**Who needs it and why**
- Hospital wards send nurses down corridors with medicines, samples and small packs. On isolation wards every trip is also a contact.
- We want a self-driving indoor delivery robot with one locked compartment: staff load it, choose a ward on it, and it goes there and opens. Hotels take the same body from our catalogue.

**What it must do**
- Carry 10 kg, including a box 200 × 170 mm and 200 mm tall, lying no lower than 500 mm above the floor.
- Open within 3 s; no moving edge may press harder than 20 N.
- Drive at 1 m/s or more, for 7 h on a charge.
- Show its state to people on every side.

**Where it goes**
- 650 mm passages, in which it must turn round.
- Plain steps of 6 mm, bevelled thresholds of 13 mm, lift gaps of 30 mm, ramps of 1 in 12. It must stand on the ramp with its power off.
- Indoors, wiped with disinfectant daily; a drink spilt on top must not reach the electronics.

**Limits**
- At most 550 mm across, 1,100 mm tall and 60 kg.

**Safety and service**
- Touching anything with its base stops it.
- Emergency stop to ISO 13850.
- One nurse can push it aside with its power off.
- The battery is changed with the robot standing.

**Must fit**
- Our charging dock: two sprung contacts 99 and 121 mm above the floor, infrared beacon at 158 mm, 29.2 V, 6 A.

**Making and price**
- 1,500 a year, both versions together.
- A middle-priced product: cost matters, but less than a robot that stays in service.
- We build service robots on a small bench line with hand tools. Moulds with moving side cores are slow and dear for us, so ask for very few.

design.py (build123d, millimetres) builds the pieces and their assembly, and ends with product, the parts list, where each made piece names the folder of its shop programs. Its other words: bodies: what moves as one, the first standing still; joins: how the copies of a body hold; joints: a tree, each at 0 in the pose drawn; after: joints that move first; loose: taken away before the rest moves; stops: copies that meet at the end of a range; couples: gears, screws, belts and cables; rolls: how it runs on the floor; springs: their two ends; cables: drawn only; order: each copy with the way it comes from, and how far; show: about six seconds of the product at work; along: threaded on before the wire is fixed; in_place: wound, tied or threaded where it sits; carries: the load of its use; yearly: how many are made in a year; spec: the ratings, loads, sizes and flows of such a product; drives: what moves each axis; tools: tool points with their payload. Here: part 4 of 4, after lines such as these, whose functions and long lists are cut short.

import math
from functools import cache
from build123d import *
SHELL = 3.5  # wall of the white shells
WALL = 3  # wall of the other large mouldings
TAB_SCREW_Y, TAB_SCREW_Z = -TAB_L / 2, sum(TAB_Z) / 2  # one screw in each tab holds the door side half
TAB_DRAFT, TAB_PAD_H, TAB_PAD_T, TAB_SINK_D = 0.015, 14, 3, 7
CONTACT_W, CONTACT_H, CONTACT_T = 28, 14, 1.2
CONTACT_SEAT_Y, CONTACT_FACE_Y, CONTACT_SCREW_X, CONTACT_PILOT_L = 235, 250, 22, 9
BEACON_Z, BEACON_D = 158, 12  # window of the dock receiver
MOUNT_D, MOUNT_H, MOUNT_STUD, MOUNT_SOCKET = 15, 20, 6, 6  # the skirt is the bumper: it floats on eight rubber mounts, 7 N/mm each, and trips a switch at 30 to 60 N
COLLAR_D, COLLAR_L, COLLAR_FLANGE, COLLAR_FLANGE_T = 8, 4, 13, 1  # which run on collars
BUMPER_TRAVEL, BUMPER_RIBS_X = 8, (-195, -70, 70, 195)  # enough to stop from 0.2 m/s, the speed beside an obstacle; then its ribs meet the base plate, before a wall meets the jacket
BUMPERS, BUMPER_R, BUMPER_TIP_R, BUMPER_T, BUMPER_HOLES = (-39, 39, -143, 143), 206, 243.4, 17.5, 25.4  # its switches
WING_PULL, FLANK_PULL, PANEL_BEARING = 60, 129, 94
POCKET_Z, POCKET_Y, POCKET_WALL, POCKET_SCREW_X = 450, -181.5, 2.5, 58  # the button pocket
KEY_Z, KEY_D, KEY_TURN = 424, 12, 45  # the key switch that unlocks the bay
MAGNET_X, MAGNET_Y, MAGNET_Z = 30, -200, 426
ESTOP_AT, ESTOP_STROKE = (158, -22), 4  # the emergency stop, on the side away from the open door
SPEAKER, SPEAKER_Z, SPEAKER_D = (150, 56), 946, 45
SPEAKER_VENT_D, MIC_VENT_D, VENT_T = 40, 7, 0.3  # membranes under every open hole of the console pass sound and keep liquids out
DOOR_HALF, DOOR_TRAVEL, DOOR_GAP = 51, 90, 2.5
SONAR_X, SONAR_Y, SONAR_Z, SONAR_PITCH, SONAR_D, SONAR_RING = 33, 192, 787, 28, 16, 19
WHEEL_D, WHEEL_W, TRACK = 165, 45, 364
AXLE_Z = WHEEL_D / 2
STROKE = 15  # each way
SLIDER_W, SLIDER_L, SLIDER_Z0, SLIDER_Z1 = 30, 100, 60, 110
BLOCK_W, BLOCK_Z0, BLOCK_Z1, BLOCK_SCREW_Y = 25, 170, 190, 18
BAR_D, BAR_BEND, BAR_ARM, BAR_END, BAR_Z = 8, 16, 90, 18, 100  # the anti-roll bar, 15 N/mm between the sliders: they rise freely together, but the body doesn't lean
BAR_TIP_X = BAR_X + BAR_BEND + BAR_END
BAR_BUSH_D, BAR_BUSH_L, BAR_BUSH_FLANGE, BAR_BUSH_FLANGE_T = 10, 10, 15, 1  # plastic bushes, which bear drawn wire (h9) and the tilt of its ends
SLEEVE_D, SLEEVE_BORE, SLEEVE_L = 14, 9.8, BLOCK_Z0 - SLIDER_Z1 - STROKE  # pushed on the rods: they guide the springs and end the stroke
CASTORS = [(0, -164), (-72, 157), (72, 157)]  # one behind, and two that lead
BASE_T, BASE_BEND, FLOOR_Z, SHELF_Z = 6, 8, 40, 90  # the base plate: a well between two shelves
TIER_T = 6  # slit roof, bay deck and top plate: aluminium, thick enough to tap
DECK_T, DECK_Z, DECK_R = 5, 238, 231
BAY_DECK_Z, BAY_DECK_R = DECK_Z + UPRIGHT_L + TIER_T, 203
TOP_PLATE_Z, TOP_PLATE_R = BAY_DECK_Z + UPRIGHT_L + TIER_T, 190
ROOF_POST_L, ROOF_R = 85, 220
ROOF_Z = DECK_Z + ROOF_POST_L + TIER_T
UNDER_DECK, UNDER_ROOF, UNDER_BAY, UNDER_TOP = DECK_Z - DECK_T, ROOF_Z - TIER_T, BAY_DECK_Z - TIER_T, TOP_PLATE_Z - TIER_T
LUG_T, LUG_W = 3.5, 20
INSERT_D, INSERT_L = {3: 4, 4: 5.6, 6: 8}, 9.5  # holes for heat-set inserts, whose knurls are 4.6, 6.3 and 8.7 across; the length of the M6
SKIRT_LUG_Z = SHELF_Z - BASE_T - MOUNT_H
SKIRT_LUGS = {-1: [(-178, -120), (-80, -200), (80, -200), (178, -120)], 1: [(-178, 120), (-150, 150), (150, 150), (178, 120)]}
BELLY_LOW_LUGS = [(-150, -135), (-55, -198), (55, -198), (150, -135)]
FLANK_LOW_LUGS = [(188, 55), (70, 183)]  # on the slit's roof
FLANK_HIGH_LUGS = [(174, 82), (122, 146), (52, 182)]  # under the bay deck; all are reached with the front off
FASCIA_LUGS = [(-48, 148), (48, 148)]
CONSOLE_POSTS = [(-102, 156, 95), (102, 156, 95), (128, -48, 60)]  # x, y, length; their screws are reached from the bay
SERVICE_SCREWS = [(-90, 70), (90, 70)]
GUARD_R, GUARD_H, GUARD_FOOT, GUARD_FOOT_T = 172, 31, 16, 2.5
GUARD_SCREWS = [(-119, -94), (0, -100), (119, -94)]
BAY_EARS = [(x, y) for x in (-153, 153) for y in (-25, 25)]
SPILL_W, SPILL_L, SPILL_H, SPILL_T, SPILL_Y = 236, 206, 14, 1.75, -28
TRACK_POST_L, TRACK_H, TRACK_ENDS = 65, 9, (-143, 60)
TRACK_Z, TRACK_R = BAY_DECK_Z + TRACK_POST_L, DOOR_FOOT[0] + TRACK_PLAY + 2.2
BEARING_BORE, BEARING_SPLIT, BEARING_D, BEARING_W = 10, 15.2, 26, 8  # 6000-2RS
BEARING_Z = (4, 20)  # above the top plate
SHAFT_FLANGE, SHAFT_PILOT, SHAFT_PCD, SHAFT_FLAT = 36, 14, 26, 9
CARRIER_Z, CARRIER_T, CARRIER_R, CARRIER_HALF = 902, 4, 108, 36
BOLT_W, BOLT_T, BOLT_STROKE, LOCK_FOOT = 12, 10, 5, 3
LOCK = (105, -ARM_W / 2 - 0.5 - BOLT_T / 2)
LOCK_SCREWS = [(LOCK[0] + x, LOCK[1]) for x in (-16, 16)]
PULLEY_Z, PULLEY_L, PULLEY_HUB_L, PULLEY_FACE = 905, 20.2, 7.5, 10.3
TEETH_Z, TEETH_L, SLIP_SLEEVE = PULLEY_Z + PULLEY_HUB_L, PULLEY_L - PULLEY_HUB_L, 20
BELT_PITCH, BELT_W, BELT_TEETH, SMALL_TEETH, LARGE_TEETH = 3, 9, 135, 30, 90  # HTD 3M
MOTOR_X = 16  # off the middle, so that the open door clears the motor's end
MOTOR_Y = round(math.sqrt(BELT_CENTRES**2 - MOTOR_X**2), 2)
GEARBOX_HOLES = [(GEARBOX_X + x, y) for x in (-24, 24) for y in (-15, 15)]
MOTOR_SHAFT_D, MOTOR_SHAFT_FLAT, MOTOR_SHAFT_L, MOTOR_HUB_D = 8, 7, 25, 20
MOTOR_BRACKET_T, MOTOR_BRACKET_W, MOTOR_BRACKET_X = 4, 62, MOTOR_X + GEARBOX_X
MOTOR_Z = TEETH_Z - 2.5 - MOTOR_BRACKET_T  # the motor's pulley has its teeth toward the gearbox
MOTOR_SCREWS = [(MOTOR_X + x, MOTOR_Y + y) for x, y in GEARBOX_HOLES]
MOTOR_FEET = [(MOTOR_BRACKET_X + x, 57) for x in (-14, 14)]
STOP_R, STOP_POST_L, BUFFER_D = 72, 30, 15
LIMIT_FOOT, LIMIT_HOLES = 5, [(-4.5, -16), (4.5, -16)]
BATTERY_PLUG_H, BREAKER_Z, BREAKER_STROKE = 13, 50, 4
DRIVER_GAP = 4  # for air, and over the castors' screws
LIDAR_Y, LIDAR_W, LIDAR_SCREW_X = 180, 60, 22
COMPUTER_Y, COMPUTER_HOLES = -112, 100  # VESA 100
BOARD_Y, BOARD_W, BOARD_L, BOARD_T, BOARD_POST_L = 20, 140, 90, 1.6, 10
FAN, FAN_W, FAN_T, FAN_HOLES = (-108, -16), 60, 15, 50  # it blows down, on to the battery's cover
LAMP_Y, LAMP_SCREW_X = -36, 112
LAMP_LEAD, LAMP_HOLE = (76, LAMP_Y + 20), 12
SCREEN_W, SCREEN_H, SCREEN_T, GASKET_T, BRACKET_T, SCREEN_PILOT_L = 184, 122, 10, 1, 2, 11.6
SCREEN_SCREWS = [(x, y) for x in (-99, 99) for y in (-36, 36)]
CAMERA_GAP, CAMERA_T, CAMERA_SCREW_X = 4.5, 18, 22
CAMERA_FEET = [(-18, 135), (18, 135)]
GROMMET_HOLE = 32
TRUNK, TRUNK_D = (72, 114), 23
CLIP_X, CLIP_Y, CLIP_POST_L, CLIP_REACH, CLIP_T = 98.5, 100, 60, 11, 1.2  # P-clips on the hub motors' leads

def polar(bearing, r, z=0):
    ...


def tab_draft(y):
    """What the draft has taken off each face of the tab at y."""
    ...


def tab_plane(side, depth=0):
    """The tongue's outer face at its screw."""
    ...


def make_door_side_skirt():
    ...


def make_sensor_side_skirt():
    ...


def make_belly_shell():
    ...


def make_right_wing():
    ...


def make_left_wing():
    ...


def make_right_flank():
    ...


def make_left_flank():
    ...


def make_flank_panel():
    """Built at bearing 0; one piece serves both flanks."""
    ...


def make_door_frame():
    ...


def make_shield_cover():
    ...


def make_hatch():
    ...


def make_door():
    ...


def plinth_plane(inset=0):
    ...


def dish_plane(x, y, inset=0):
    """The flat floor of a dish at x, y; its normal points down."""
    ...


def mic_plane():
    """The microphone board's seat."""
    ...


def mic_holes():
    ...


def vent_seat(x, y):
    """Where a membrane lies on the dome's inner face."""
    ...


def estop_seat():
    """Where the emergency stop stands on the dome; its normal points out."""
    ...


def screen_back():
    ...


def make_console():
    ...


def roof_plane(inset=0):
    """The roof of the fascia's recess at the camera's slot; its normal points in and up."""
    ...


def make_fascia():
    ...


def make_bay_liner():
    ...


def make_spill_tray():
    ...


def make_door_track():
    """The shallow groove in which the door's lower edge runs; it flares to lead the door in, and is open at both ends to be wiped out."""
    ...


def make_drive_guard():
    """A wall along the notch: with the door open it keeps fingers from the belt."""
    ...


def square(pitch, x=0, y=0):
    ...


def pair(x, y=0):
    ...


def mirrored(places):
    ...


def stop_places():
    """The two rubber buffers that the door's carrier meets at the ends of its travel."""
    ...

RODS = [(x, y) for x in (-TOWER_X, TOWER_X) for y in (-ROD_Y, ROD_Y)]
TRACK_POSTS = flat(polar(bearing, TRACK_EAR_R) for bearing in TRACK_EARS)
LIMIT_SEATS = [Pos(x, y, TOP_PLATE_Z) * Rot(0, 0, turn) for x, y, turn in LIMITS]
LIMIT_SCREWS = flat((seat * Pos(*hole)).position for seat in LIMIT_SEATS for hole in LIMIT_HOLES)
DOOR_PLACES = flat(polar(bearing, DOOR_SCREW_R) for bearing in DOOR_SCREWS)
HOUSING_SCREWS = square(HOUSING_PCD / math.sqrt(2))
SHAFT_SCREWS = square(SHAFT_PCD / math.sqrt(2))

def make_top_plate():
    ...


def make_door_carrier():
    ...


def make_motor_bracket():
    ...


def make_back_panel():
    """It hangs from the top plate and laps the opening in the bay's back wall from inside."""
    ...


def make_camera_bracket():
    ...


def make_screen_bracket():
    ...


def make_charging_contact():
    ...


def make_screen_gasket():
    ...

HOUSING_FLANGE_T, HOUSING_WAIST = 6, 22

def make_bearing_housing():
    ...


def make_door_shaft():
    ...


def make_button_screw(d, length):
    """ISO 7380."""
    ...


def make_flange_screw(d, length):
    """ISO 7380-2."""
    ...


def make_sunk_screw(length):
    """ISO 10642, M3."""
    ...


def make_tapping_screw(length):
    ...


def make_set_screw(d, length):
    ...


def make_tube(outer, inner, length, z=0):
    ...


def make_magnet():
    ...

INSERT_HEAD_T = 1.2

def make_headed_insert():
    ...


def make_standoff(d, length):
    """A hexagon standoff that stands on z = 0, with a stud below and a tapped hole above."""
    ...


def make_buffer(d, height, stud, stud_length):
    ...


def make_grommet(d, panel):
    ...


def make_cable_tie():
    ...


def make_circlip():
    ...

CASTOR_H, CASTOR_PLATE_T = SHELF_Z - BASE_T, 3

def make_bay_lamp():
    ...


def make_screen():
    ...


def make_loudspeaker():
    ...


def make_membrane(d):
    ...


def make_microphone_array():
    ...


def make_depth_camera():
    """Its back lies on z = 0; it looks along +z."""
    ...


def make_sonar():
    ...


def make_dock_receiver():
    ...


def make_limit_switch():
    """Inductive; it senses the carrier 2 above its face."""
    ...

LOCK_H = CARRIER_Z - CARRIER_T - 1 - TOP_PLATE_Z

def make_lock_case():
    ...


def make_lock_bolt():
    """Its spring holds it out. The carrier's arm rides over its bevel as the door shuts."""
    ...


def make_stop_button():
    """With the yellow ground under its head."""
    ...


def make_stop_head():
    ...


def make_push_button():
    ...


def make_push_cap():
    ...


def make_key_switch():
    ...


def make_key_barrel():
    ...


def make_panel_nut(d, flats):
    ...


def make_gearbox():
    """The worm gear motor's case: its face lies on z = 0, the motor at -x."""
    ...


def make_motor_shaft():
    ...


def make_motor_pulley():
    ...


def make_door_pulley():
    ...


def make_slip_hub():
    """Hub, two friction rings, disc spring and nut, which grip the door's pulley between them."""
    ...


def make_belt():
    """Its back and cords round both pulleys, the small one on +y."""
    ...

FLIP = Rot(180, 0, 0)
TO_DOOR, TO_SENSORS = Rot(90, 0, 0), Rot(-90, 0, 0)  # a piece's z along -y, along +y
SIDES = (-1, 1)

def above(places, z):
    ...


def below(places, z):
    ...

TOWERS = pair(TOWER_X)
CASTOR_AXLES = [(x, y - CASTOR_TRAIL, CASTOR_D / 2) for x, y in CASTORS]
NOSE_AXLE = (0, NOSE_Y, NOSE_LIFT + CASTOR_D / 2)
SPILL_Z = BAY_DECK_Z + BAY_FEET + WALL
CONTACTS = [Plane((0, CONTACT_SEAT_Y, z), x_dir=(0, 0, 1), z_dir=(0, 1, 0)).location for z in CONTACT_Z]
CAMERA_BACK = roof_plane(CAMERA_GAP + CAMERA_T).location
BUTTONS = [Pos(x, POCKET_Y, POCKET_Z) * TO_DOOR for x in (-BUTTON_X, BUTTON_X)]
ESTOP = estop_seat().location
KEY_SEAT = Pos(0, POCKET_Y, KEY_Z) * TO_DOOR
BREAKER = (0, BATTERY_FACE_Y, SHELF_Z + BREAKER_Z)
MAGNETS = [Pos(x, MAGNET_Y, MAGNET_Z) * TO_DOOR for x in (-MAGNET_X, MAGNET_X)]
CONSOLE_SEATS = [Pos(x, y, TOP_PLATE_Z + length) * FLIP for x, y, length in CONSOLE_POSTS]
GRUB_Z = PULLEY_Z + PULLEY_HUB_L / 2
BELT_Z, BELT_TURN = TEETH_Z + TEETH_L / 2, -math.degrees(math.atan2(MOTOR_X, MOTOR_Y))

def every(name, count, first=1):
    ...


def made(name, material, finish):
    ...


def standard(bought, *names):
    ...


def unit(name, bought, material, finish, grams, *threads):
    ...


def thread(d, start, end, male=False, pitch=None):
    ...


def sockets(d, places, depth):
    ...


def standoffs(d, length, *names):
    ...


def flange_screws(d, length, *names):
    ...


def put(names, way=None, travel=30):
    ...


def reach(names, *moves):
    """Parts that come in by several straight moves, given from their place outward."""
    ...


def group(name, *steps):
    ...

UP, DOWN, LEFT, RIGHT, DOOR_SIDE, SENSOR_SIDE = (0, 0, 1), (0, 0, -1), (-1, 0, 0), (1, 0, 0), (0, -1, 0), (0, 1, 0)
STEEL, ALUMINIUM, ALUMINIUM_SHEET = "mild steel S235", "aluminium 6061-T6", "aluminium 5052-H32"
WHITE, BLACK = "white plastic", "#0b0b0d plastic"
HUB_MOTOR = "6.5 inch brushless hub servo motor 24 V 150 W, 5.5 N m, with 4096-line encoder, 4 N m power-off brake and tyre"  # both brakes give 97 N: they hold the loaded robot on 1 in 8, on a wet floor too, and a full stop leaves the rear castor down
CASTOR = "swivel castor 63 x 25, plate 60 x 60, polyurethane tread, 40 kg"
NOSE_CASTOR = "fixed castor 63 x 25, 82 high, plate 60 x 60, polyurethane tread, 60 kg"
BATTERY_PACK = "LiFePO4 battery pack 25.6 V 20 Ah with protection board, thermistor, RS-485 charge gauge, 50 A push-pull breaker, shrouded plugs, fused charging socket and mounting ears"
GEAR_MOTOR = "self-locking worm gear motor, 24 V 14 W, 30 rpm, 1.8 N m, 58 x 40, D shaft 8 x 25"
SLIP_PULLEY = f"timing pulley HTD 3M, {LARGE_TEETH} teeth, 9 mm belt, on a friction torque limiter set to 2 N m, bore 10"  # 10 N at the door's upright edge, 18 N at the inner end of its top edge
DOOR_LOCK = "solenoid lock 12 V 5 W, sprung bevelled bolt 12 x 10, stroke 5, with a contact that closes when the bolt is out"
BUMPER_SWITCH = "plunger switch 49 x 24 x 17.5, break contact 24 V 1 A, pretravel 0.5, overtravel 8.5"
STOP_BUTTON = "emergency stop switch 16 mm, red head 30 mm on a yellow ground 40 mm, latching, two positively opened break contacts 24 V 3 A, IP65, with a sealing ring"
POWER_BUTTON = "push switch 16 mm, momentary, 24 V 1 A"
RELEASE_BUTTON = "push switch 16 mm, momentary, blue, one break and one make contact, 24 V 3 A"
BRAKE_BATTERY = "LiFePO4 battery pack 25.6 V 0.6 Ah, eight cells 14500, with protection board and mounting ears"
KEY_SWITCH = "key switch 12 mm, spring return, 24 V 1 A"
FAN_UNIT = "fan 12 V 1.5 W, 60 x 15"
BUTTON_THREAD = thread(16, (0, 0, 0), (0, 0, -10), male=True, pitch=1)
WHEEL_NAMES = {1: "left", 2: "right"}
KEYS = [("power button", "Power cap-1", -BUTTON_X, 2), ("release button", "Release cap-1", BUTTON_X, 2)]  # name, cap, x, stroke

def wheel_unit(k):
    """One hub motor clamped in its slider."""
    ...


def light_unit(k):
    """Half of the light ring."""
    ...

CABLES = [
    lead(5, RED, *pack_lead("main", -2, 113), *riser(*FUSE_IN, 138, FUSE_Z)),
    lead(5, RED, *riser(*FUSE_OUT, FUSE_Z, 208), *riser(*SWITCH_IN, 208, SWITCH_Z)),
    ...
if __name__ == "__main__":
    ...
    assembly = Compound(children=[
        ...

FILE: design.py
        *[Pos(*TRUNK, z) * make_grommet(GROMMET_HOLE, TIER_T) for z in (BAY_DECK_Z, TOP_PLATE_Z)],  # Trunk grommet
        *[Pos(*TRUNK, z + 2) * make_cable_tie() for z in (BAY_DECK_Z, TOP_PLATE_Z)],  # Cable tie
        *[at * make_standoff(4, TRACK_POST_L) for at in above(TRACK_POSTS, BAY_DECK_Z)],  # Track post
        Pos() * make_door_track(),  # Door track-1
        *[at * make_flange_screw(4, 8) for at in above(TRACK_POSTS, TRACK_Z + 2.5)],  # Track screw
        Pos() * make_bay_liner(),  # Bay liner-1
        *[at * make_flange_screw(4, 8) for at in below(BAY_EARS, UNDER_TOP - LUG_T)],  # Liner screw
        Pos(0, SPILL_Y, SPILL_Z) * make_spill_tray(),  # Spill tray-1
        Pos() * make_top_plate(),  # Top plate-1
        Pos() * make_back_panel(),  # Back panel-1
        *[at * make_button_screw(4, 8) for at in below(SERVICE_SCREWS, UNDER_TOP - BRACKET_T)],  # Panel screw
        Pos() * make_drive_guard(),  # Drive guard-1
        *[at * make_flange_screw(4, 8) for at in above(GUARD_SCREWS, TOP_PLATE_Z + GUARD_FOOT_T)],  # Guard screw
        Pos(0, LAMP_Y, UNDER_TOP) * FLIP * make_bay_lamp(),  # Bay lamp-1
        Pos(*LAMP_LEAD, TOP_PLATE_Z) * make_grommet(LAMP_HOLE, TIER_T),  # Lamp grommet-1
        *[at * make_button_screw(3, 6) for at in below(pair(LAMP_SCREW_X, LAMP_Y), UNDER_TOP - 2)],  # Lamp screw
        Pos(0, 0, TOP_PLATE_Z) * make_bearing_housing(),  # Bearing housing-1
        *[at * make_button_screw(4, 12) for at in above(HOUSING_SCREWS, TOP_PLATE_Z + HOUSING_FLANGE_T)],  # Housing screw
        *[Pos(0, 0, TOP_PLATE_Z + z) * make_tube(BEARING_D, BEARING_SPLIT, BEARING_W) for z in BEARING_Z],  # Outer ring
        *[Pos(0, 0, TOP_PLATE_Z + z) * make_tube(BEARING_SPLIT - 0.1, BEARING_BORE, BEARING_W) for z in BEARING_Z],  # Inner ring
        Pos(0, 0, TOP_PLATE_Z) * make_door_shaft(),  # Door shaft-1
        Pos(0, 0, TOP_PLATE_Z + BEARING_Z[0] - 1) * make_circlip(),  # Circlip-1
        Pos(0, 0, CARRIER_Z - CARRIER_T) * make_door_carrier(),  # Door carrier-1
        *[at * make_button_screw(4, 8) for at in above(SHAFT_SCREWS, CARRIER_Z)],  # Carrier screw
        Pos(0, 0, PULLEY_Z) * make_slip_hub(),  # Slip hub-1
        Pos(0, 0, TEETH_Z) * make_door_pulley(),  # Door pulley-1
        Pos(SHAFT_FLAT - BEARING_BORE / 2 + 10, 0, GRUB_Z) * Rot(0, 90, 0) * make_set_screw(5, 10),  # Door grub-1
        Pos() * make_motor_bracket(),  # Motor bracket-1
        *[at * make_button_screw(4, 8) for at in above(MOTOR_FEET, TOP_PLATE_Z + MOTOR_BRACKET_T)],  # Bracket screw
        Pos(MOTOR_X, MOTOR_Y, MOTOR_Z) * make_gearbox(),  # Door motor-1
        Pos(MOTOR_X, MOTOR_Y, MOTOR_Z) * make_motor_shaft(),  # Motor shaft-1
        *[at * make_button_screw(4, 8) for at in above(MOTOR_SCREWS, MOTOR_Z + MOTOR_BRACKET_T)],  # Motor screw
        Pos(MOTOR_X, MOTOR_Y, TEETH_Z) * make_motor_pulley(),  # Motor pulley-1
        Pos(MOTOR_X + MOTOR_SHAFT_FLAT - MOTOR_SHAFT_D / 2 + 6, MOTOR_Y, GRUB_Z + PULLEY_L) * Rot(0, 90, 0) * make_set_screw(4, 6),  # Motor grub-1
        Pos(0, 0, BELT_Z) * Rot(0, 0, BELT_TURN) * make_belt(),  # Belt-1
        *[at * make_standoff(4, STOP_POST_L) for at in above(stop_places(), TOP_PLATE_Z)],  # Stop post
        *[at * make_buffer(BUFFER_D, BUFFER_D, 4, 8) for at in above(stop_places(), TOP_PLATE_Z + STOP_POST_L)],  # Door stop
        *[at * make_limit_switch() for at in LIMIT_SEATS],  # Limit switch
        *[at * make_button_screw(3, 10) for at in above(LIMIT_SCREWS, TOP_PLATE_Z + LIMIT_FOOT)],  # Limit screw
        Pos(*LOCK, TOP_PLATE_Z) * make_lock_case(),  # Door lock-1
        Pos(*LOCK, TOP_PLATE_Z) * make_lock_bolt(),  # Lock bolt-1
        *[at * make_button_screw(4, 8) for at in above(LOCK_SCREWS, TOP_PLATE_Z + LOCK_FOOT)],  # Lock screw
        Pos() * make_door(),  # Door-1
        *[at * make_flange_screw(4, 8) for at in above(DOOR_PLACES, CARRIER_Z + LUG_T)],  # Door screw
        Pos() * make_camera_bracket(),  # Camera bracket-1
        CAMERA_BACK * FLIP * make_depth_camera(),  # Depth camera-1
        *[CAMERA_BACK * at * make_button_screw(3, 6) for at in above(pair(CAMERA_SCREW_X), BRACKET_T)],  # Camera screw
        *[at * make_button_screw(4, 8) for at in above(CAMERA_FEET, TOP_PLATE_Z + BRACKET_T)],  # Camera foot screw
        Pos() * make_console(),  # Console-1
        *[at * make_tube(INSERT_D[6], 6, INSERT_L, -INSERT_L) for at in CONSOLE_SEATS],  # Console insert
        *[at * make_standoff(6, CONSOLE_POSTS[0][2]) for at in CONSOLE_SEATS[:2]],  # Long console post
        CONSOLE_SEATS[2] * make_standoff(6, CONSOLE_POSTS[2][2]),  # Short console post-1
        *[at * make_button_screw(6, 16) for at in below([post[:2] for post in CONSOLE_POSTS], UNDER_TOP)],  # Console screw
        plinth_plane(WALL + GASKET_T).location * make_screen_gasket(),  # Screen gasket-1
        screen_back().location * make_screen(),  # Screen-1
        screen_back().offset(-BRACKET_T).location * make_screen_bracket(),  # Screen bracket-1
        *[screen_back().location * at * make_tapping_screw(13) for at in below(SCREEN_SCREWS, -BRACKET_T)],  # Screen screw
        *[at * make_loudspeaker() for at in above(pair(*SPEAKER), SPEAKER_Z)],  # Loudspeaker
        mic_plane().location * make_microphone_array(),  # Microphone array-1
        *[dish_plane(x, y, WALL).location * make_membrane(SPEAKER_VENT_D) for x, y in pair(*SPEAKER)],  # Speaker membrane
        *[vent_seat(x, y) * make_membrane(MIC_VENT_D) for x, y in mic_holes()],  # Pinhole membrane
        Pos() * make_fascia(),  # Fascia-1
        *[Pos(x, SONAR_Y, SONAR_Z) * TO_SENSORS * make_sonar() for x, _ in pair(SONAR_X)],  # Sonar
        *[at * make_flange_screw(4, 8) for at in below(FASCIA_LUGS, UNDER_TOP - LUG_T)],  # Fascia screw
        Pos() * make_right_flank(),  # Right flank-1
        Pos() * make_left_flank(),  # Left flank-1
        *[at * make_flange_screw(4, 8) for at in above(mirrored(FLANK_LOW_LUGS), ROOF_Z + LUG_T)],  # Low flank screw
        *[at * make_flange_screw(4, 8) for at in below(mirrored(FLANK_HIGH_LUGS), UNDER_BAY - LUG_T)],  # High flank screw
        *[Rot(0, 0, side * PANEL_BEARING) * make_flank_panel() for side in SIDES],  # Flank panel
        Pos() * make_belly_shell(),  # Belly shell-1
        *[at * make_headed_insert() for at in above(BELLY_LOW_LUGS, DECK_Z)],  # Belly insert
        *[at * make_button_screw(4, 10) for at in below(BELLY_LOW_LUGS, UNDER_DECK)],  # Low belly screw
        Pos() * make_door_frame(),  # Door frame-1
        *[Pos(x, POCKET_Y, z) * TO_DOOR * make_flange_screw(4, 8) for x, z in pair(POCKET_SCREW_X, POCKET_Z)],  # Pocket screw
        Pos() * make_shield_cover(),  # Shield cover-1
        ESTOP * make_stop_button(),  # Stop button-1
        ESTOP * make_stop_head(),  # Stop head-1
        BUTTONS[0] * make_push_button(),  # Power button-1
        BUTTONS[0] * make_push_cap(),  # Power cap-1
        BUTTONS[1] * make_push_button(),  # Release button-1
        BUTTONS[1] * make_push_cap(),  # Release cap-1
        *[at * Pos(0, 0, -POCKET_WALL) * make_panel_nut(16, 19) for at in [*BUTTONS, ESTOP * Pos(0, 0, POCKET_WALL - WALL - 0.03)]],  # Panel nut
        KEY_SEAT * make_key_switch(),  # Key switch-1
        KEY_SEAT * make_key_barrel(),  # Key barrel-1
        KEY_SEAT * Pos(0, 0, -POCKET_WALL) * make_panel_nut(KEY_D, 15),  # Key nut-1
        *[at * Pos(0, 0, z) * make_magnet() for z in (-3, 0) for at in MAGNETS],  # Magnet
        Pos() * make_hatch(),  # Hatch-1
        Pos() * make_right_wing(),  # Right wing-1
        Pos() * make_left_wing(),  # Left wing-1
        Pos() * make_door_side_skirt(),  # Door side skirt-1
        Pos() * make_sensor_side_skirt(),  # Sensor side skirt-1
        *[at * make_flange_screw(4, 8) for at in below(SKIRT_LUGS[1], SKIRT_LUG_Z - LUG_T)],  # Skirt screw
        *[tab_plane(side, SHELL - 2 * tab_draft(TAB_SCREW_Y) + 0.06).location * make_tube(INSERT_D[3], 3, TAB_PAD_T, -TAB_PAD_T) for side in SIDES],  # Tab insert
        *[tab_plane(side, TAB_SINK_D / 2 - 3.36).location * make_sunk_screw(8) for side in SIDES],  # Tab screw
        *[at * make_charging_contact() for at in CONTACTS],  # Charging contact
        *[contact * at * make_tapping_screw(9.5) for contact in CONTACTS for at in below([(0, -CONTACT_SCREW_X), (0, CONTACT_SCREW_X)], -CONTACT_T)],  # Contact screw
        Pos(0, CONTACT_SEAT_Y, BEACON_Z) * TO_SENSORS * make_dock_receiver(),  # Dock receiver-1
    ])

product = {
    "name": "Hospital delivery robot",
    "yearly": 1500,
    "pieces": {
        **made("Door side skirt", "ABS", WHITE),
        **made("Sensor side skirt", "ABS", WHITE),
        **made("Light arc", "PC", "#f4f0ff plastic"),
        **made("Light carrier", "ABS", WHITE),
        **made("Slit tray", "ABS", WHITE),
        **made("Belly shell", "ABS", WHITE),
        **made("Right wing", "ABS", WHITE),
        **made("Left wing", "ABS", WHITE),
        **made("Right flank", "ABS", WHITE),
        **made("Left flank", "ABS", WHITE),
        **made("Flank panel", "ABS", BLACK),
        **made("Door frame", "PC-ABS", BLACK),
        **made("Shield cover", "ABS", WHITE),
        **made("Hatch", "ABS", WHITE),
        **made("Door", "PC-ABS", BLACK),
        **made("Console", "PC-ABS", BLACK),
        **made("Fascia", "PC-ABS", BLACK),
        **made("Bay liner", "ABS", WHITE),
        **made("Spill tray", "PP", WHITE),
        **made("Door track", "acetal (POM)", "black plastic"),
        **made("Drive guard", "ABS", BLACK),
        **made("Base plate", STEEL, "black paint"),
        **made("Battery cover", STEEL, "zinc steel"),
        **made("Deck", STEEL, "zinc steel"),
        **made("Slit roof", ALUMINIUM_SHEET, "black paint"),
        **made("Bay deck", ALUMINIUM_SHEET, "aluminium"),
        **made("Top plate", ALUMINIUM_SHEET, "aluminium"),
        **made("Back panel", ALUMINIUM_SHEET, "white paint"),
        **made("Door carrier", STEEL, "zinc steel"),
        **made("Motor bracket", STEEL, "zinc steel"),
        **made("Front bracket", STEEL, "zinc steel"),
        **made("Camera bracket", STEEL, "zinc steel"),
        **made("Screen bracket", STEEL, "zinc steel"),
        **made("Charging contact", "brass C260", "nickel"),
        **made("Screen gasket", "foam", "black foam"),
        **made("Battery pad", "foam", "black foam"),
        **made("Rubber ring", "rubber NBR", "black rubber"),
        **made("Deck post", ALUMINIUM, "aluminium"),
        **made("Battery post", ALUMINIUM, "aluminium"),
        **made("Guide rod", "hardened shaft steel", "steel"),
        **made("Upright", "aluminium 6063-T6", "aluminium"),
        **made("Slider", ALUMINIUM, "aluminium"),
        **made("Axle cap", ALUMINIUM, "aluminium"),
        **made("Spring block", ALUMINIUM, "aluminium"),
        **made("Spring", "spring steel", "blackened steel"),
        **made("Anti-roll bar", "spring steel", "blackened steel"),
        **made("Bar block", "acetal (POM)", "black plastic"),
        **made("Bearing housing", ALUMINIUM, "aluminium"),
        **made("Door shaft", "stainless steel 303", "stainless steel"),
        **made("Power board", "FR4", "green plastic"),
        # Screws, set screws and standoffs are locked by a dry nylon patch; no liquid locker, which cracks ABS. Flanged screws on plastic take 0.6 N m: 14 MPa under the head.
        **standard("ISO7380 M6x16", "Post screw", "Deck screw", "Foot screw", "Head screw", "Console screw"),
        **standard("ISO4762 M6x20", "Axle screw"),
        **flange_screws(5, 12, "Rod screw", "Block screw"),
        **standard("ISO7380 M5x8", "Castor screw"),
        **standard("ISO7380 M5x12", "Cover screw", "Battery screw"),
        **standard("ISO7380 M4x6", "Shelf screw"),
        **standard("ISO7380 M4x8", "Clip screw", "Panel screw", "Carrier screw", "Camera foot screw", "Bracket screw", "Motor screw", "Front bracket screw", "Lock screw"),
        **flange_screws(4, 8, "Tray screw", "Track screw", "Liner screw", "Guard screw", "Door screw", "Fascia screw", "Low flank screw", "High flank screw", "Pocket screw", "Skirt screw"),
        **standard("ISO7380 M4x10", "Driver screw", "Unit screw", "Low belly screw", "Collar screw"),
        **standard("ISO7380 M4x12", "Roof screw", "Housing screw"),
        **standard("ISO7380 M4x20", "Fan screw"),
        **standard("ISO7380 M4x25", "Bumper screw", "Bar screw"),
        **standard("ISO10642 M3x8", "Tab screw"),
        **standard("ISO7380 M3x6", "Board screw", "Router screw", "Brake battery screw", "Lamp screw", "Camera screw"),
        **standard("ISO7380 M3x10", "Limit screw"),
        **standard("TAPPING 2.9x13", "Screen screw"),
        **standard("TAPPING 2.9x9.5", "Contact screw"),
        **standard("ISO4026 M5x10", "Door grub"),
        **standard("ISO4026 M4x6", "Motor grub"),
        **standard("BEARING 6000", "Outer ring", "Inner ring"),
        **standard("MAGNET 6x3", "Magnet"),
        **standoffs(3, BOARD_POST_L, "Board post"),
        **standoffs(4, STOP_POST_L, "Stop post"),
        **standoffs(4, CLIP_POST_L, "Clip post"),
        **standoffs(4, TRACK_POST_L, "Track post"),
        **standoffs(4, ROOF_POST_L, "Roof post"),
        **standoffs(6, CONSOLE_POSTS[0][2], "Long console post"),
        **standoffs(6, CONSOLE_POSTS[2][2], "Short console post"),
        **unit("Belly insert", "knurled heat-set insert M4 x 4.7 with a 7.5 head, for a 5.6 hole", "brass C360", "brass", 0.7, thread(4, (0, 0, 0), (0, 0, LUG_T + INSERT_HEAD_T))),
        **unit("Console insert", f"knurled heat-set insert M6 x {INSERT_L}, for an 8 hole", "brass C360", "brass", 2, thread(6, (0, 0, 0), (0, 0, -INSERT_L))),
        **unit("Tab insert", f"knurled heat-set insert M3 x {TAB_PAD_T}, for a 4 hole", "brass C360", "brass", 0.14, thread(3, (0, 0, 0), (0, 0, -TAB_PAD_T))),
        **unit("Cable clip", "nylon P-clip 6 mm, 10 wide, M4, black", "PA6", "black plastic", 0.65),
        **unit("Cable tie", f"nylon loom tie, 3.6 wide, closed round {TRUNK_D} mm", "PA6", "black plastic", 0.7),
        **unit("Bush", "wrapped composite bush 10 x 12 x 15", "phosphor bronze", "bronze", 3.8),
        **unit("Stop sleeve", f"polyurethane tube {SLEEVE_D} x {SLEEVE_BORE}, {SLEEVE_L} long", "TPU", "black rubber", 4.2),
        **unit("Bar bush", f"flanged plain bush {BAR_D} x {BAR_BUSH_D} x {BAR_BUSH_L}, flange {BAR_BUSH_FLANGE}, plastic", "PA6", "dark grey plastic", 0.55),
        **unit("Door stop", "rubber buffer 15 x 15, stud M4 x 8", "rubber NR", "black rubber", 6, thread(4, (0, 0, 0), (0, 0, -8), male=True)),
        **unit("Skirt mount", f"rubber buffer mount {MOUNT_D} x {MOUNT_H} M4, stud {MOUNT_STUD} mm and tapped hole", "rubber NR", "black rubber", 7, thread(4, (0, 0, 0), (0, 0, -MOUNT_STUD), male=True), thread(4, (0, 0, MOUNT_H), (0, 0, MOUNT_H - MOUNT_SOCKET))),
        **unit("Skirt collar", f"flanged spacer {COLLAR_D} x 4.3 x {COLLAR_L}, flange {COLLAR_FLANGE} x {COLLAR_FLANGE_T}", "brass C360", "nickel", 2.2),
        **unit("Deck grommet", "rubber grommet, hole 32, panel 5", "rubber EPDM", "black rubber", 4),
        **unit("Trunk grommet", "rubber grommet, hole 32, panel 6", "rubber EPDM", "black rubber", 4),
        **unit("Lamp grommet", "rubber grommet, hole 12, panel 6", "rubber EPDM", "black rubber", 1),
        **unit("Driver spacer", f"spacer 8 x 4.3 x {DRIVER_GAP}", ALUMINIUM, "aluminium", 0.4),
        **unit("Circlip", "shaft circlip DIN 471 10 x 1", "spring steel", "blackened steel", 0.4),
        **unit("Hub stator", HUB_MOTOR, STEEL, "steel", 1500),
        **unit("Hub rotor", HUB_MOTOR, "aluminium A380", "black paint", 1400),
        **unit("Hub tyre", HUB_MOTOR, "TPU", "black rubber", 450),
        **unit("Castor plate", CASTOR, STEEL, "zinc steel", 120),
        **unit("Castor fork", CASTOR, STEEL, "zinc steel", 130),
        **unit("Castor wheel", CASTOR, "TPU", "dark grey plastic", 70),
        **unit("Nose fork", NOSE_CASTOR, STEEL, "zinc steel", 150),
        **unit("Nose wheel", NOSE_CASTOR, "TPU", "dark grey plastic", 70),
        **unit("Battery", BATTERY_PACK, "ABS", "blue plastic", 4800),
        **unit("Breaker knob", BATTERY_PACK, "PA6", "red plastic", 3),
        **unit("Motor driver", "two-channel hub servo driver 24 V, 15 A (30 A peak) a channel, RS-485", ALUMINIUM, "black paint", 430),
        **unit("Contactor", "DC contactor 50 A, coil 24 V 3 W", "PBT-GF30", "black plastic", 140),
        **unit("Fuse holder", "two-way fuse block with a 40 A and a 7.5 A fuse, 32 V", "PA6-GF30", "black plastic", 60),
        **unit("Computer", "fanless computer 12 V 25 W with inertial sensor, VESA 100", ALUMINIUM, "dark grey paint", 1600, *sockets(4, square(COMPUTER_HOLES), 8)),
        **unit("Lidar", "2D lidar 270 degrees, 25 m, 12 V 4 W", "PC", "black plastic", 180, *sockets(4, pair(LIDAR_SCREW_X), 8)),
        **unit("Router", "4G and Wi-Fi router with lift radio, 12 V 4 W", ALUMINIUM, "black paint", 170),
        **unit("Brake battery", BRAKE_BATTERY, "ABS", "blue plastic", 200),
        **unit("Fan frame", FAN_UNIT, "PBT-GF30", "black plastic", 28),
        **unit("Fan rotor", FAN_UNIT, "PBT-GF30", "black plastic", 14),
        **unit("LED strip", "addressable RGB LED strip 12 V 4 W, 10 x 720, self-adhesive", "PET", WHITE, 22),
        **unit("Bay lamp", "LED light bar 12 V 2 W", "PC", WHITE, 30),
        **unit("Screen", "8 inch touch screen with its computer and amplifier, 12 V 10 W", "glass", "#1b2a44 plastic", 520),
        **unit("Loudspeaker", f"loudspeaker {SPEAKER_D} mm, polyester cone, 4 ohm 3 W", STEEL, "black paint", 16),
        **unit("Speaker membrane", f"self-adhesive acoustic membrane, ePTFE on a PET backing, IP67, {SPEAKER_VENT_D} mm", "PET", "black plastic", 0.3),
        **unit("Pinhole membrane", f"self-adhesive acoustic membrane, ePTFE on a PET backing, IP67, {MIC_VENT_D} mm", "PET", "black plastic", 0.01),
        **unit("Microphone array", "microphone array, 6 + 1, USB 5 V 1 W", "FR4", "black plastic", 24),
        **unit("Depth camera", "depth camera, USB 5 V 2.5 W", ALUMINIUM, "black paint", 75, *sockets(3, pair(CAMERA_SCREW_X), 6)),
        **unit("Sonar", "ultrasonic range module, two 16 mm transducers, 5 V 0.1 W", ALUMINIUM, "dark grey paint", 9),
        **unit("Dock receiver", "infrared dock receiver 12 mm, 5 V 0.05 W", "PC", "black plastic", 3),
        **unit("Limit switch", "inductive proximity switch 18 x 18, 5 mm, 12 V 0.1 W", "PBT-GF30", "orange plastic", 25),
        **unit("Bumper switch", BUMPER_SWITCH, "PBT-GF30", "black plastic", 38),
        **unit("Bumper plunger", BUMPER_SWITCH, "stainless steel 303", "stainless steel", 4),
        **unit("Door lock", DOOR_LOCK, STEEL, "zinc steel", 85),
        **unit("Lock bolt", DOOR_LOCK, STEEL, "steel", 17),
        **unit("Stop button", STOP_BUTTON, "PA6", "yellow plastic", 12, BUTTON_THREAD),
        **unit("Stop head", STOP_BUTTON, "PA6", "red plastic", 8),
        **unit("Power button", POWER_BUTTON, "stainless steel 304", "stainless steel", 11, BUTTON_THREAD),
        **unit("Power cap", POWER_BUTTON, "stainless steel 304", "stainless steel", 2),
        **unit("Release button", RELEASE_BUTTON, "stainless steel 304", "stainless steel", 11, BUTTON_THREAD),
        **unit("Release cap", RELEASE_BUTTON, "stainless steel 304", "blue paint", 2),
        **unit("Panel nut", "panel nut M16 x 1", "brass C360", "nickel", 3, thread(16, (0, 0, 0), (0, 0, -3), pitch=1)),

        **unit("Key switch", KEY_SWITCH, "zinc", "chrome", 11, thread(KEY_D, (0, 0, 0), (0, 0, -10), male=True, pitch=1)),
        **unit("Key barrel", KEY_SWITCH, "zinc", "chrome", 4),
        **unit("Key nut", f"panel nut M{KEY_D} x 1", "brass C360", "nickel", 2, thread(KEY_D, (0, 0, 0), (0, 0, -3), pitch=1)),
        **unit("Door motor", GEAR_MOTOR, "zinc", "zinc steel", 390, *sockets(4, GEARBOX_HOLES, -6)),
        **unit("Motor shaft", GEAR_MOTOR, "steel C45", "steel", 22),
        **unit("Slip hub", SLIP_PULLEY, STEEL, "blackened steel", 115, thread(5, (5, 0, PULLEY_HUB_L / 2), (16.5, 0, PULLEY_HUB_L / 2))),
        **unit("Door pulley", SLIP_PULLEY, ALUMINIUM, "aluminium", 183),
        **unit("Motor pulley", f"timing pulley HTD 3M, {SMALL_TEETH} teeth, 9 mm belt, bore {MOTOR_SHAFT_D}", ALUMINIUM, "aluminium", 24, thread(4, *((d / 2, 0, PULLEY_L - PULLEY_HUB_L / 2) for d in (MOTOR_SHAFT_D, MOTOR_HUB_D)))),
        **unit("Belt", f"timing belt HTD {BELT_TEETH * BELT_PITCH}-3M-{BELT_W}", "rubber CR", "black rubber", 8),
    },
    "bodies": {
        "frame": ["Base plate-1"],
        **{f"{side} slider": [f"Slider-{k}", *every("Bush", 4, 4 * k - 3), f"Bar bush-{k}", f"Axle cap-{k}", *every("Axle screw", 2, 2 * k - 1), f"Hub stator-{k}"] for k, side in WHEEL_NAMES.items()},
        **{f"{side} wheel": [f"Hub rotor-{k}", f"Hub tyre-{k}"] for k, side in WHEEL_NAMES.items()},
        **{f"castor fork {k}": [f"Castor fork-{k}"] for k in (1, 2, 3)},
        **{f"castor wheel {k}": [f"Castor wheel-{k}"] for k in (1, 2, 3)},
        "nose wheel": ["Nose wheel-1"],
        "door": ["Door-1", *every("Door screw", 3), "Door carrier-1", *every("Carrier screw", 4), "Door shaft-1", *every("Inner ring", 2), "Circlip-1", "Slip hub-1", "Door pulley-1", "Door grub-1"],
        "door motor": ["Motor shaft-1", "Motor pulley-1", "Motor grub-1"],
        "bolt": ["Lock bolt-1"],
        **{f"bumper plunger {k}": [f"Bumper plunger-{k}"] for k in (1, 2, 3, 4)},
        "hatch": ["Hatch-1", *every("Magnet", 2, 3)],
        "fan": ["Fan rotor-1"],
        "key barrel": ["Key barrel-1"],
        "breaker": ["Breaker knob-1"],
        "stop button": ["Stop head-1"],
        **{name: [cap] for name, cap, _, _ in KEYS},
    },
    "joins": [
        *([f"Bush-{k + 1}", f"Slider-{k // 4 + 1}", "press"] for k in range(8)),
        *([f"Bar bush-{k}", f"Slider-{k}", "press"] for k in WHEEL_NAMES),
        *([f"Outer ring-{k}", "Bearing housing-1", "press"] for k in (1, 2)),
        *([f"Inner ring-{k}", "Door shaft-1", "press"] for k in (1, 2)),
        *([f"Stop sleeve-{k}", f"Guide rod-{k}", "press"] for k in (1, 2, 3, 4)),
        ["Circlip-1", "Door shaft-1", "snap"],
        *([insert, "Console-1", "press"] for insert in every("Console insert", 3)),  # knurled and melted in
        *([insert, "Belly shell-1", "press"] for insert in every("Belly insert", 4)),  # knurled and melted in
        *([insert, "Door side skirt-1", "press"] for insert in every("Tab insert", 2)),  # knurled and melted in
        *([grommet, "Deck-1", "snap"] for grommet in every("Deck grommet", 3)),
        ["Trunk grommet-1", "Bay deck-1", "snap"],
        *([grommet, "Top plate-1", "snap"] for grommet in ("Trunk grommet-2", "Lamp grommet-1")),
        ["Battery pad-1", "Battery-1", "glue"],  # pad, gasket, membranes and LED strips are self-adhesive
        *([f"{name}-{k}", f"Light carrier-{k}", "glue"] for name in ("LED strip", "Light arc") for k in (1, 2)),
        ["Light arc-1", "Sensor side skirt-1", "glue"],
        ["Light arc-2", "Door side skirt-1", "glue"],
        *([membrane, "Console-1", "glue"] for membrane in [*every("Speaker membrane", 2), *every("Pinhole membrane", 7)]),
        ["Spill tray-1", "Bay liner-1", "rests"],
        ["Screen-1", "Screen gasket-1", "glue"],
        *([part, "Console-1", "glue"] for part in ("Screen gasket-1", "Loudspeaker-1", "Loudspeaker-2", "Microphone array-1")),
        *([sonar, "Fascia-1", "glue"] for sonar in every("Sonar", 2)),
        ["Dock receiver-1", "Sensor side skirt-1", "glue"],
        ["Flank panel-1", "Left flank-1", "glue"],
        ["Flank panel-2", "Right flank-1", "glue"],
        *([part, "Door frame-1", "glue"] for part in ("Belly shell-1", "Shield cover-1", "Right wing-1", "Left wing-1", "Magnet-1", "Magnet-2")),
        *([magnet, "Hatch-1", "glue"] for magnet in every("Magnet", 2, 3)),
    ],
    "joints": [
        *({"name": f"{side} suspension", "type": "slide", "on": "frame", "moves": f"{side} slider", "at": [TOWERS[k - 1][0], 0, AXLE_Z], "axis": UP, "range": [-STROKE, STROKE]} for k, side in WHEEL_NAMES.items()),
        *({"name": f"{side} wheel", "type": "hinge", "on": f"{side} slider", "moves": f"{side} wheel", "at": [SIDES[k - 1] * TRACK / 2, 0, AXLE_Z], "axis": LEFT} for k, side in WHEEL_NAMES.items()),
        *({"name": f"castor swivel {k}", "type": "hinge", "on": "frame", "moves": f"castor fork {k}", "at": [x, y, CASTOR_H], "axis": UP} for k, (x, y) in enumerate(CASTORS, 1)),
        *({"name": f"castor wheel {k}", "type": "hinge", "on": f"castor fork {k}", "moves": f"castor wheel {k}", "at": axle, "axis": LEFT} for k, axle in enumerate(CASTOR_AXLES, 1)),
        {"name": "nose wheel", "type": "hinge", "on": "frame", "moves": "nose wheel", "at": NOSE_AXLE, "axis": LEFT},
        {"name": "door", "type": "hinge", "on": "frame", "moves": "door", "at": [0, 0, CARRIER_Z], "axis": DOWN, "range": [0, DOOR_TRAVEL], "after": {"door lock": BOLT_STROKE}},
        {"name": "door lock", "type": "slide", "on": "frame", "moves": "bolt", "at": [*LOCK, TOP_PLATE_Z + LOCK_H], "axis": DOWN, "range": [0, BOLT_STROKE]},
        {"name": "door motor", "type": "hinge", "on": "frame", "moves": "door motor", "at": [MOTOR_X, MOTOR_Y, PULLEY_Z], "axis": DOWN},
        {"name": "hatch", "type": "slide", "on": "frame", "moves": "hatch", "at": [0, MAGNET_Y, MAGNET_Z], "axis": DOOR_SIDE, "range": [0, 60], "loose": True},  # it also rocks on its magnets, 10 degrees in, and out to be gripped
        *({"name": name, "type": "slide", "on": "frame", "moves": name, "at": [x, POCKET_Y, POCKET_Z], "axis": SENSOR_SIDE, "range": [0, stroke]} for name, _, x, stroke in KEYS),
        {"name": "stop button", "type": "slide", "on": "frame", "moves": "stop button", "at": list(estop_seat().origin), "axis": list(-estop_seat().z_dir), "range": [0, ESTOP_STROKE]},
        *(
            {"name": f"bumper plunger {k}", "type": "slide", "on": "frame", "moves": f"bumper plunger {k}", "at": list(polar(bearing, BUMPER_TIP_R, SHELF_Z + BUMPER_T / 2)), "axis": list(polar(bearing, -1)), "range": [0, BUMPER_TRAVEL]}
            for k, bearing in enumerate(BUMPERS, 1)
        ),
        {"name": "fan", "type": "hinge", "on": "frame", "moves": "fan", "at": [*FAN, DECK_Z + FAN_T / 2], "axis": UP},
        {"name": "key switch", "type": "hinge", "on": "frame", "moves": "key barrel", "at": [0, POCKET_Y, KEY_Z], "axis": SENSOR_SIDE, "range": [0, KEY_TURN]},
        {"name": "breaker", "type": "slide", "on": "frame", "moves": "breaker", "at": BREAKER, "axis": DOOR_SIDE, "range": [0, BREAKER_STROKE]},
    ],
    "stops": [
        *({"joint": f"{side} suspension", "at": -STROKE, "between": [f"Slider-{k}", f"Rubber ring-{2 * k}"]} for k, side in WHEEL_NAMES.items()),
        *({"joint": f"{side} suspension", "at": STROKE, "between": [f"Slider-{k}", f"Stop sleeve-{2 * k}"]} for k, side in WHEEL_NAMES.items()),
        {"joint": "door", "at": 0, "between": ["Door carrier-1", "Door stop-1"]},
        {"joint": "door", "at": DOOR_TRAVEL, "between": ["Door carrier-1", "Door stop-2"]},
    ],
    "couples": [{"follows": "door motor", "drive": "door", "between": ["Motor pulley-1", "Door pulley-1"], "belt": "Belt-1"}],
    "springs": [
        *({"copy": f"Spring-{k + 1}", "from": [f"{WHEEL_NAMES[k // 2 + 1]} slider", [x, y, SLIDER_Z1]], "to": ["frame", [x, y, BLOCK_Z0]]} for k, (x, y) in enumerate(RODS)),
        {"copy": "Anti-roll bar-1", "from": ["left slider", [-BAR_TIP_X, 0, BAR_Z]], "to": ["right slider", [BAR_TIP_X, 0, BAR_Z]]},  # it is free at rest, and twists either way
    ],
    "drives": [
        *({"joint": f"{side} wheel", "by": [f"Hub stator-{k}", f"Hub rotor-{k}"], "rated": 5.5, "peak": 12, "speed": 834, "brake": True} for k, side in WHEEL_NAMES.items()),  # 1.2 m/s
        {"joint": "door", "by": ["Door motor-1", "Motor shaft-1"], "rated": 1.4, "peak": 2, "speed": 48, "brake": True},  # 3 : 1; the worm holds it up to the hub's slip, so that a hand can always push it back
        {"joint": "door lock", "by": ["Door lock-1", "Lock bolt-1"], "rated": 3, "peak": 6, "speed": 100},  # without power, the spring inside the lock holds the bolt up
    ],
    "rolls": {"along": SENSOR_SIDE, "wheels": [*([f"{side} wheel", f"Hub tyre-{k}"] for k, side in WHEEL_NAMES.items()), *([f"castor wheel {k}", f"Castor wheel-{k}"] for k in (1, 2, 3))]},
    "tools": [{"on": "Spill tray-1", "at": [0, SPILL_Y, SPILL_Z + SPILL_T], "payload_kg": 10}],
    "carries": [{"on": ["Bay liner-1"], "newtons": 100}],  # the load stands in the spill tray, which lies flat on the liner's floor
    "cables": CABLES,
    # Service. With the robot off or its computers down, the key switch under the hatch draws the bolt, and the door is slid open by hand.
    # With the robot standing, the door side skirt comes off by the two screws in the side seams. Behind it: breaker, plugs, fuses, contactor, and the battery, which draws out level.
    # From below: castors and the sensor side skirt. Behind it: hub motors, driver, anti-roll bar, the screws of the lidar.
    # Belly, door frame, shield cover and wings come off as one front: four screws under the deck's rim, behind the door side skirt, and two in the button pocket. Behind it: computer, power board, fan, router, brake battery, the screws of the flanks.
    # From the open bay: lamp, back panel, the screws of the console. Under the console: screen, lock, belt, door motor, door.
    "order": [
        put("Base plate-1"),
        put(every("Guide rod", 4), UP),
        put(every("Rod screw", 4), DOWN),
        put(every("Rubber ring", 4), UP, 140),
        *(wheel_unit(k) for k in WHEEL_NAMES),
        group("axle", put("@left drive"), put("Anti-roll bar-1", RIGHT), put("@right drive", RIGHT)),
        put("@axle", UP, 180),
        put(every("Bar block", 2), SENSOR_SIDE),
        put(every("Bar screw", 4), UP, 40),
        put(every("Stop sleeve", 4), UP, 70),
        put(every("Spring", 4), UP, 70),
        put(every("Spring block", 2), UP, 60),
        put(every("Block screw", 4), UP, 40),
        put(every("Driver spacer", 4), UP),
        put(["Motor driver-1", "Contactor-1", "Fuse holder-1"], UP, 120),
        put([*every("Driver screw", 4), *every("Shelf screw", 4)], UP, 60),
        put("Battery cover-1", UP, 40),
        put(every("Cover screw", 4), UP),
        *(put([f"Bumper switch-{k}", f"Bumper plunger-{k}"], UP, 120) for k in (1, 2, 3, 4)),
        put(every("Bumper screw", 8), UP, 120),
        put(every("Clip post", 2), UP, 120),
        put(every("Cable clip", 2), UP, 60),
        put(every("Clip screw", 2), UP, 60),
        put([*every("Deck post", 5), *every("Battery post", 2)], UP, 120),
        put(every("Post screw", 7), DOWN, 90),
        put(every("Skirt mount", 8), DOWN, 90),
        put(every("Skirt collar", 4), DOWN, 60),
        put(every("Collar screw", 4), DOWN, 60),
        *(put([f"Castor plate-{k}", f"Castor fork-{k}", f"Castor wheel-{k}"], DOWN, 90) for k in (1, 2, 3)),
        put(["Nose fork-1", "Nose wheel-1"], DOWN, 90),
        put(every("Castor screw", 16), DOWN, 20),
        group(
            "deck",
            put("Deck-1"),
            put(every("Deck grommet", 3), UP),
            put(["Computer-1", "Lidar-1"], UP),
            put(every("Unit screw", 6), DOWN),
            put(every("Upright", 4), UP),
            put(every("Foot screw", 4), DOWN),
        ),
        put("@deck", UP, 60),
        put(every("Deck screw", 7), UP),
        put(every("Board post", 4), UP),
        put("Power board-1", UP, 320),
        put(every("Board screw", 4), UP),
        put(["Fan frame-1", "Fan rotor-1"], UP, 320),
        put(every("Fan screw", 4), UP, 40),
        put("Slit tray-1", UP, 320),
        put(every("Tray screw", 4), UP, 60),
        put(every("Roof post", 4), UP, 90),
        put("Slit roof-1", UP, 250),
        put(every("Roof screw", 4), UP),
        put(["Router-1", "Brake battery-1"], UP, 250),
        put([*every("Router screw", 2), *every("Brake battery screw", 2)], UP),
        group("bay deck", put("Bay deck-1"), put("Front bracket-1", DOWN), put(every("Front bracket screw", 2), DOWN, 120)),
        put("@bay deck", UP, 120),
        put("Trunk grommet-1", UP),
        {"put": ["Cable tie-1"], "in_place": "tied"},  # both ties are closed once the loom is drawn in, and hang it on the grommets
        put(every("Head screw", 4), UP),
        put(every("Track post", 4), UP),
        put("Door track-1", UP),
        put(every("Track screw", 4), UP),
        group(
            "door bearing",
            put("Bearing housing-1"),
            put(["Outer ring-2", "Inner ring-2"], UP),
            put("Door shaft-1", UP, 40),  # a tube through the housing's waist backs the inner ring
            put(["Outer ring-1", "Inner ring-1"], DOWN),  # a flat punch bears on both rings, and a stepped nest backs housing and shaft
            put("Circlip-1", DOWN),
        ),
        group("gear motor", put("Motor bracket-1"), put(["Door motor-1", "Motor shaft-1"], DOWN, 60), put(every("Motor screw", 4), UP), put("Motor pulley-1", UP), put("Motor grub-1", RIGHT)),
        group("camera", put("Camera bracket-1"), put("Depth camera-1", -roof_plane().z_dir), put(every("Camera screw", 2), roof_plane().z_dir)),
        group(
            "console",
            put("Console-1"),
            put(every("Console insert", 3), DOWN, 90),
            put(["Stop button-1", "Stop head-1"], estop_seat().z_dir, 70),
            put("Panel nut-3", -estop_seat().z_dir),
            put([*every("Speaker membrane", 2), *every("Pinhole membrane", 7)], DOWN, 90),
            put("Screen gasket-1", DOWN, 120),
            put("Screen-1", DOWN, 120),
            put("Screen bracket-1", -screen_back().z_dir, 100),
            put(every("Screen screw", 4), -screen_back().z_dir, 90),
            put([*every("Loudspeaker", 2), "Microphone array-1"], DOWN, 90),
            put([*every("Long console post", 2), "Short console post-1"], DOWN),
        ),
        group("liner", put("Bay liner-1"), put("Spill tray-1", UP, 320)),
        group("fascia", put("Fascia-1"), put(every("Sonar", 2), DOOR_SIDE)),
        group(
            "bay",
            put("Top plate-1"),
            put(["Trunk grommet-2", "Lamp grommet-1"], UP),
            {"put": ["Cable tie-2"], "in_place": "tied"},
            put("Bay lamp-1", DOWN),
            put(every("Lamp screw", 2), DOWN),
            put("Back panel-1", DOWN),
            put(every("Panel screw", 2), DOWN, 240),
            put("Drive guard-1", UP),
            put(every("Guard screw", 3), UP, 50),
            put(every("Upright", 4, 5), DOWN),
            put(every("Head screw", 4, 5), UP),
            put("@door bearing", UP),
            put(every("Housing screw", 4), UP, 60),
            put(every("Stop post", 2), UP),
            put(every("Door stop", 2), UP),
            put(every("Limit switch", 2), UP, 60),
            put(every("Limit screw", 4), UP, 50),
            put(["Door lock-1", "Lock bolt-1"], UP, 60),
            put(every("Lock screw", 2), UP, 60),
            put("Door carrier-1", UP, 40),
            put(every("Carrier screw", 4), UP),
            put(["Slip hub-1", "Door pulley-1"], UP),
            put("Door grub-1", RIGHT),
            put("@camera", UP, 70),
            put(every("Camera foot screw", 2), UP, 70),
            put("@gear motor", UP, 70),
            {"put": ["Belt-1"], "in_place": "wound"},  # endless: it is laid over the flanges while the bracket is loose, and drawn to 33 N a strand in the bracket's slots
            put(every("Bracket screw", 2), UP, 40),
            reach("Door-1", (0, 0, 12), (0, -150, 0)),
            put(every("Door screw", 3), UP),
            put("@console", UP, 130),
            put(every("Console screw", 3), DOWN, 320),
            put("@fascia", SENSOR_SIDE, 160),
            put(every("Fascia screw", 2), DOWN, 160),
            put("@liner", DOWN, 320),
            put(every("Liner screw", 4), DOWN, 320),
        ),
        put("@bay", UP, 380),
        reach(every("Foot screw", 4, 5), (0, 0, -25), (0, -320, 0)),
        put("Right flank-1", RIGHT, 260),
        put("Left flank-1", LEFT, 260),
        reach(every("Low flank screw", 4), (0, 0, 40), (0, -440, 0)),
        *(reach(f"High flank screw-{k}", (0, 0, -30), (math.copysign(145, x) - x, 70 - y, 0), (0, -330, 0)) for k, (x, y) in enumerate(mirrored(FLANK_HIGH_LUGS), 1)),
        group("belly", put("Belly shell-1"), put(every("Belly insert", 4), UP)),
        group(
            "front",
            put("Door frame-1"),
            *(put([f"{name} button-1", f"{name} cap-1"], DOOR_SIDE, 70) for name in ("Power", "Release")),
            put(["Key switch-1", "Key barrel-1"], DOOR_SIDE, 70),
            put([*every("Panel nut", 2), "Key nut-1"], SENSOR_SIDE),
            put(every("Magnet", 2), DOOR_SIDE, 40),
            put("Shield cover-1", DOOR_SIDE),
            put("@belly", DOOR_SIDE, 200),
            put("Right wing-1", polar(WING_PULL, 1)),
            put("Left wing-1", polar(-WING_PULL, 1)),
        ),
        put("@front", DOOR_SIDE, 220),
        put(every("Low belly screw", 4), DOWN, 240),
        put(every("Pocket screw", 2), DOOR_SIDE, 80),
        put("Flank panel-1", LEFT),
        put("Flank panel-2", RIGHT),
        group("hatch", put("Hatch-1"), put(every("Magnet", 2, 3), SENSOR_SIDE)),
        put("@hatch", DOOR_SIDE, 50),
        group("battery", put(["Battery-1", "Breaker knob-1"]), put("Battery pad-1", UP)),
        put("@battery", DOOR_SIDE, 200),
        put(every("Battery screw", 4), DOOR_SIDE, 60),
        *(light_unit(k) for k in (1, 2)),
        group("dock side", put("Sensor side skirt-1"), put([*every("Charging contact", 2), "Dock receiver-1"], DOOR_SIDE, 40), put(every("Contact screw", 4), DOOR_SIDE), put("@light 1", UP)),
        put("@dock side", SENSOR_SIDE, 260),
        put(every("Skirt screw", 4), DOWN, 90),
        group("door side", put("Door side skirt-1"), put("Tab insert-1", LEFT), put("Tab insert-2", RIGHT), put("@light 2", UP)),
        put("@door side", DOOR_SIDE, 260),
        put("Tab screw-1", LEFT),
        put("Tab screw-2", RIGHT),
    ],
    "show": [
        {"move": {"roll": 500}, "seconds": 1.2},
        {"light": True, "seconds": 0.4},
        {"move": {"door lock": BOLT_STROKE}, "seconds": 0.2},
        {"move": {"door": DOOR_TRAVEL}, "seconds": 1.9},
        {"move": {"door": 0}, "seconds": 1.9},
        {"move": {"door lock": 0}, "seconds": 0.2},
        {"move": {"roll": 0}, "seconds": 1.2},
    ],
    "spec": {
        "size": [500, 500, 983],
        "grams": 50000,
        "volts": 25.6,
        "watts": 65,  # on average
        "run_hours": 7,
    },
}
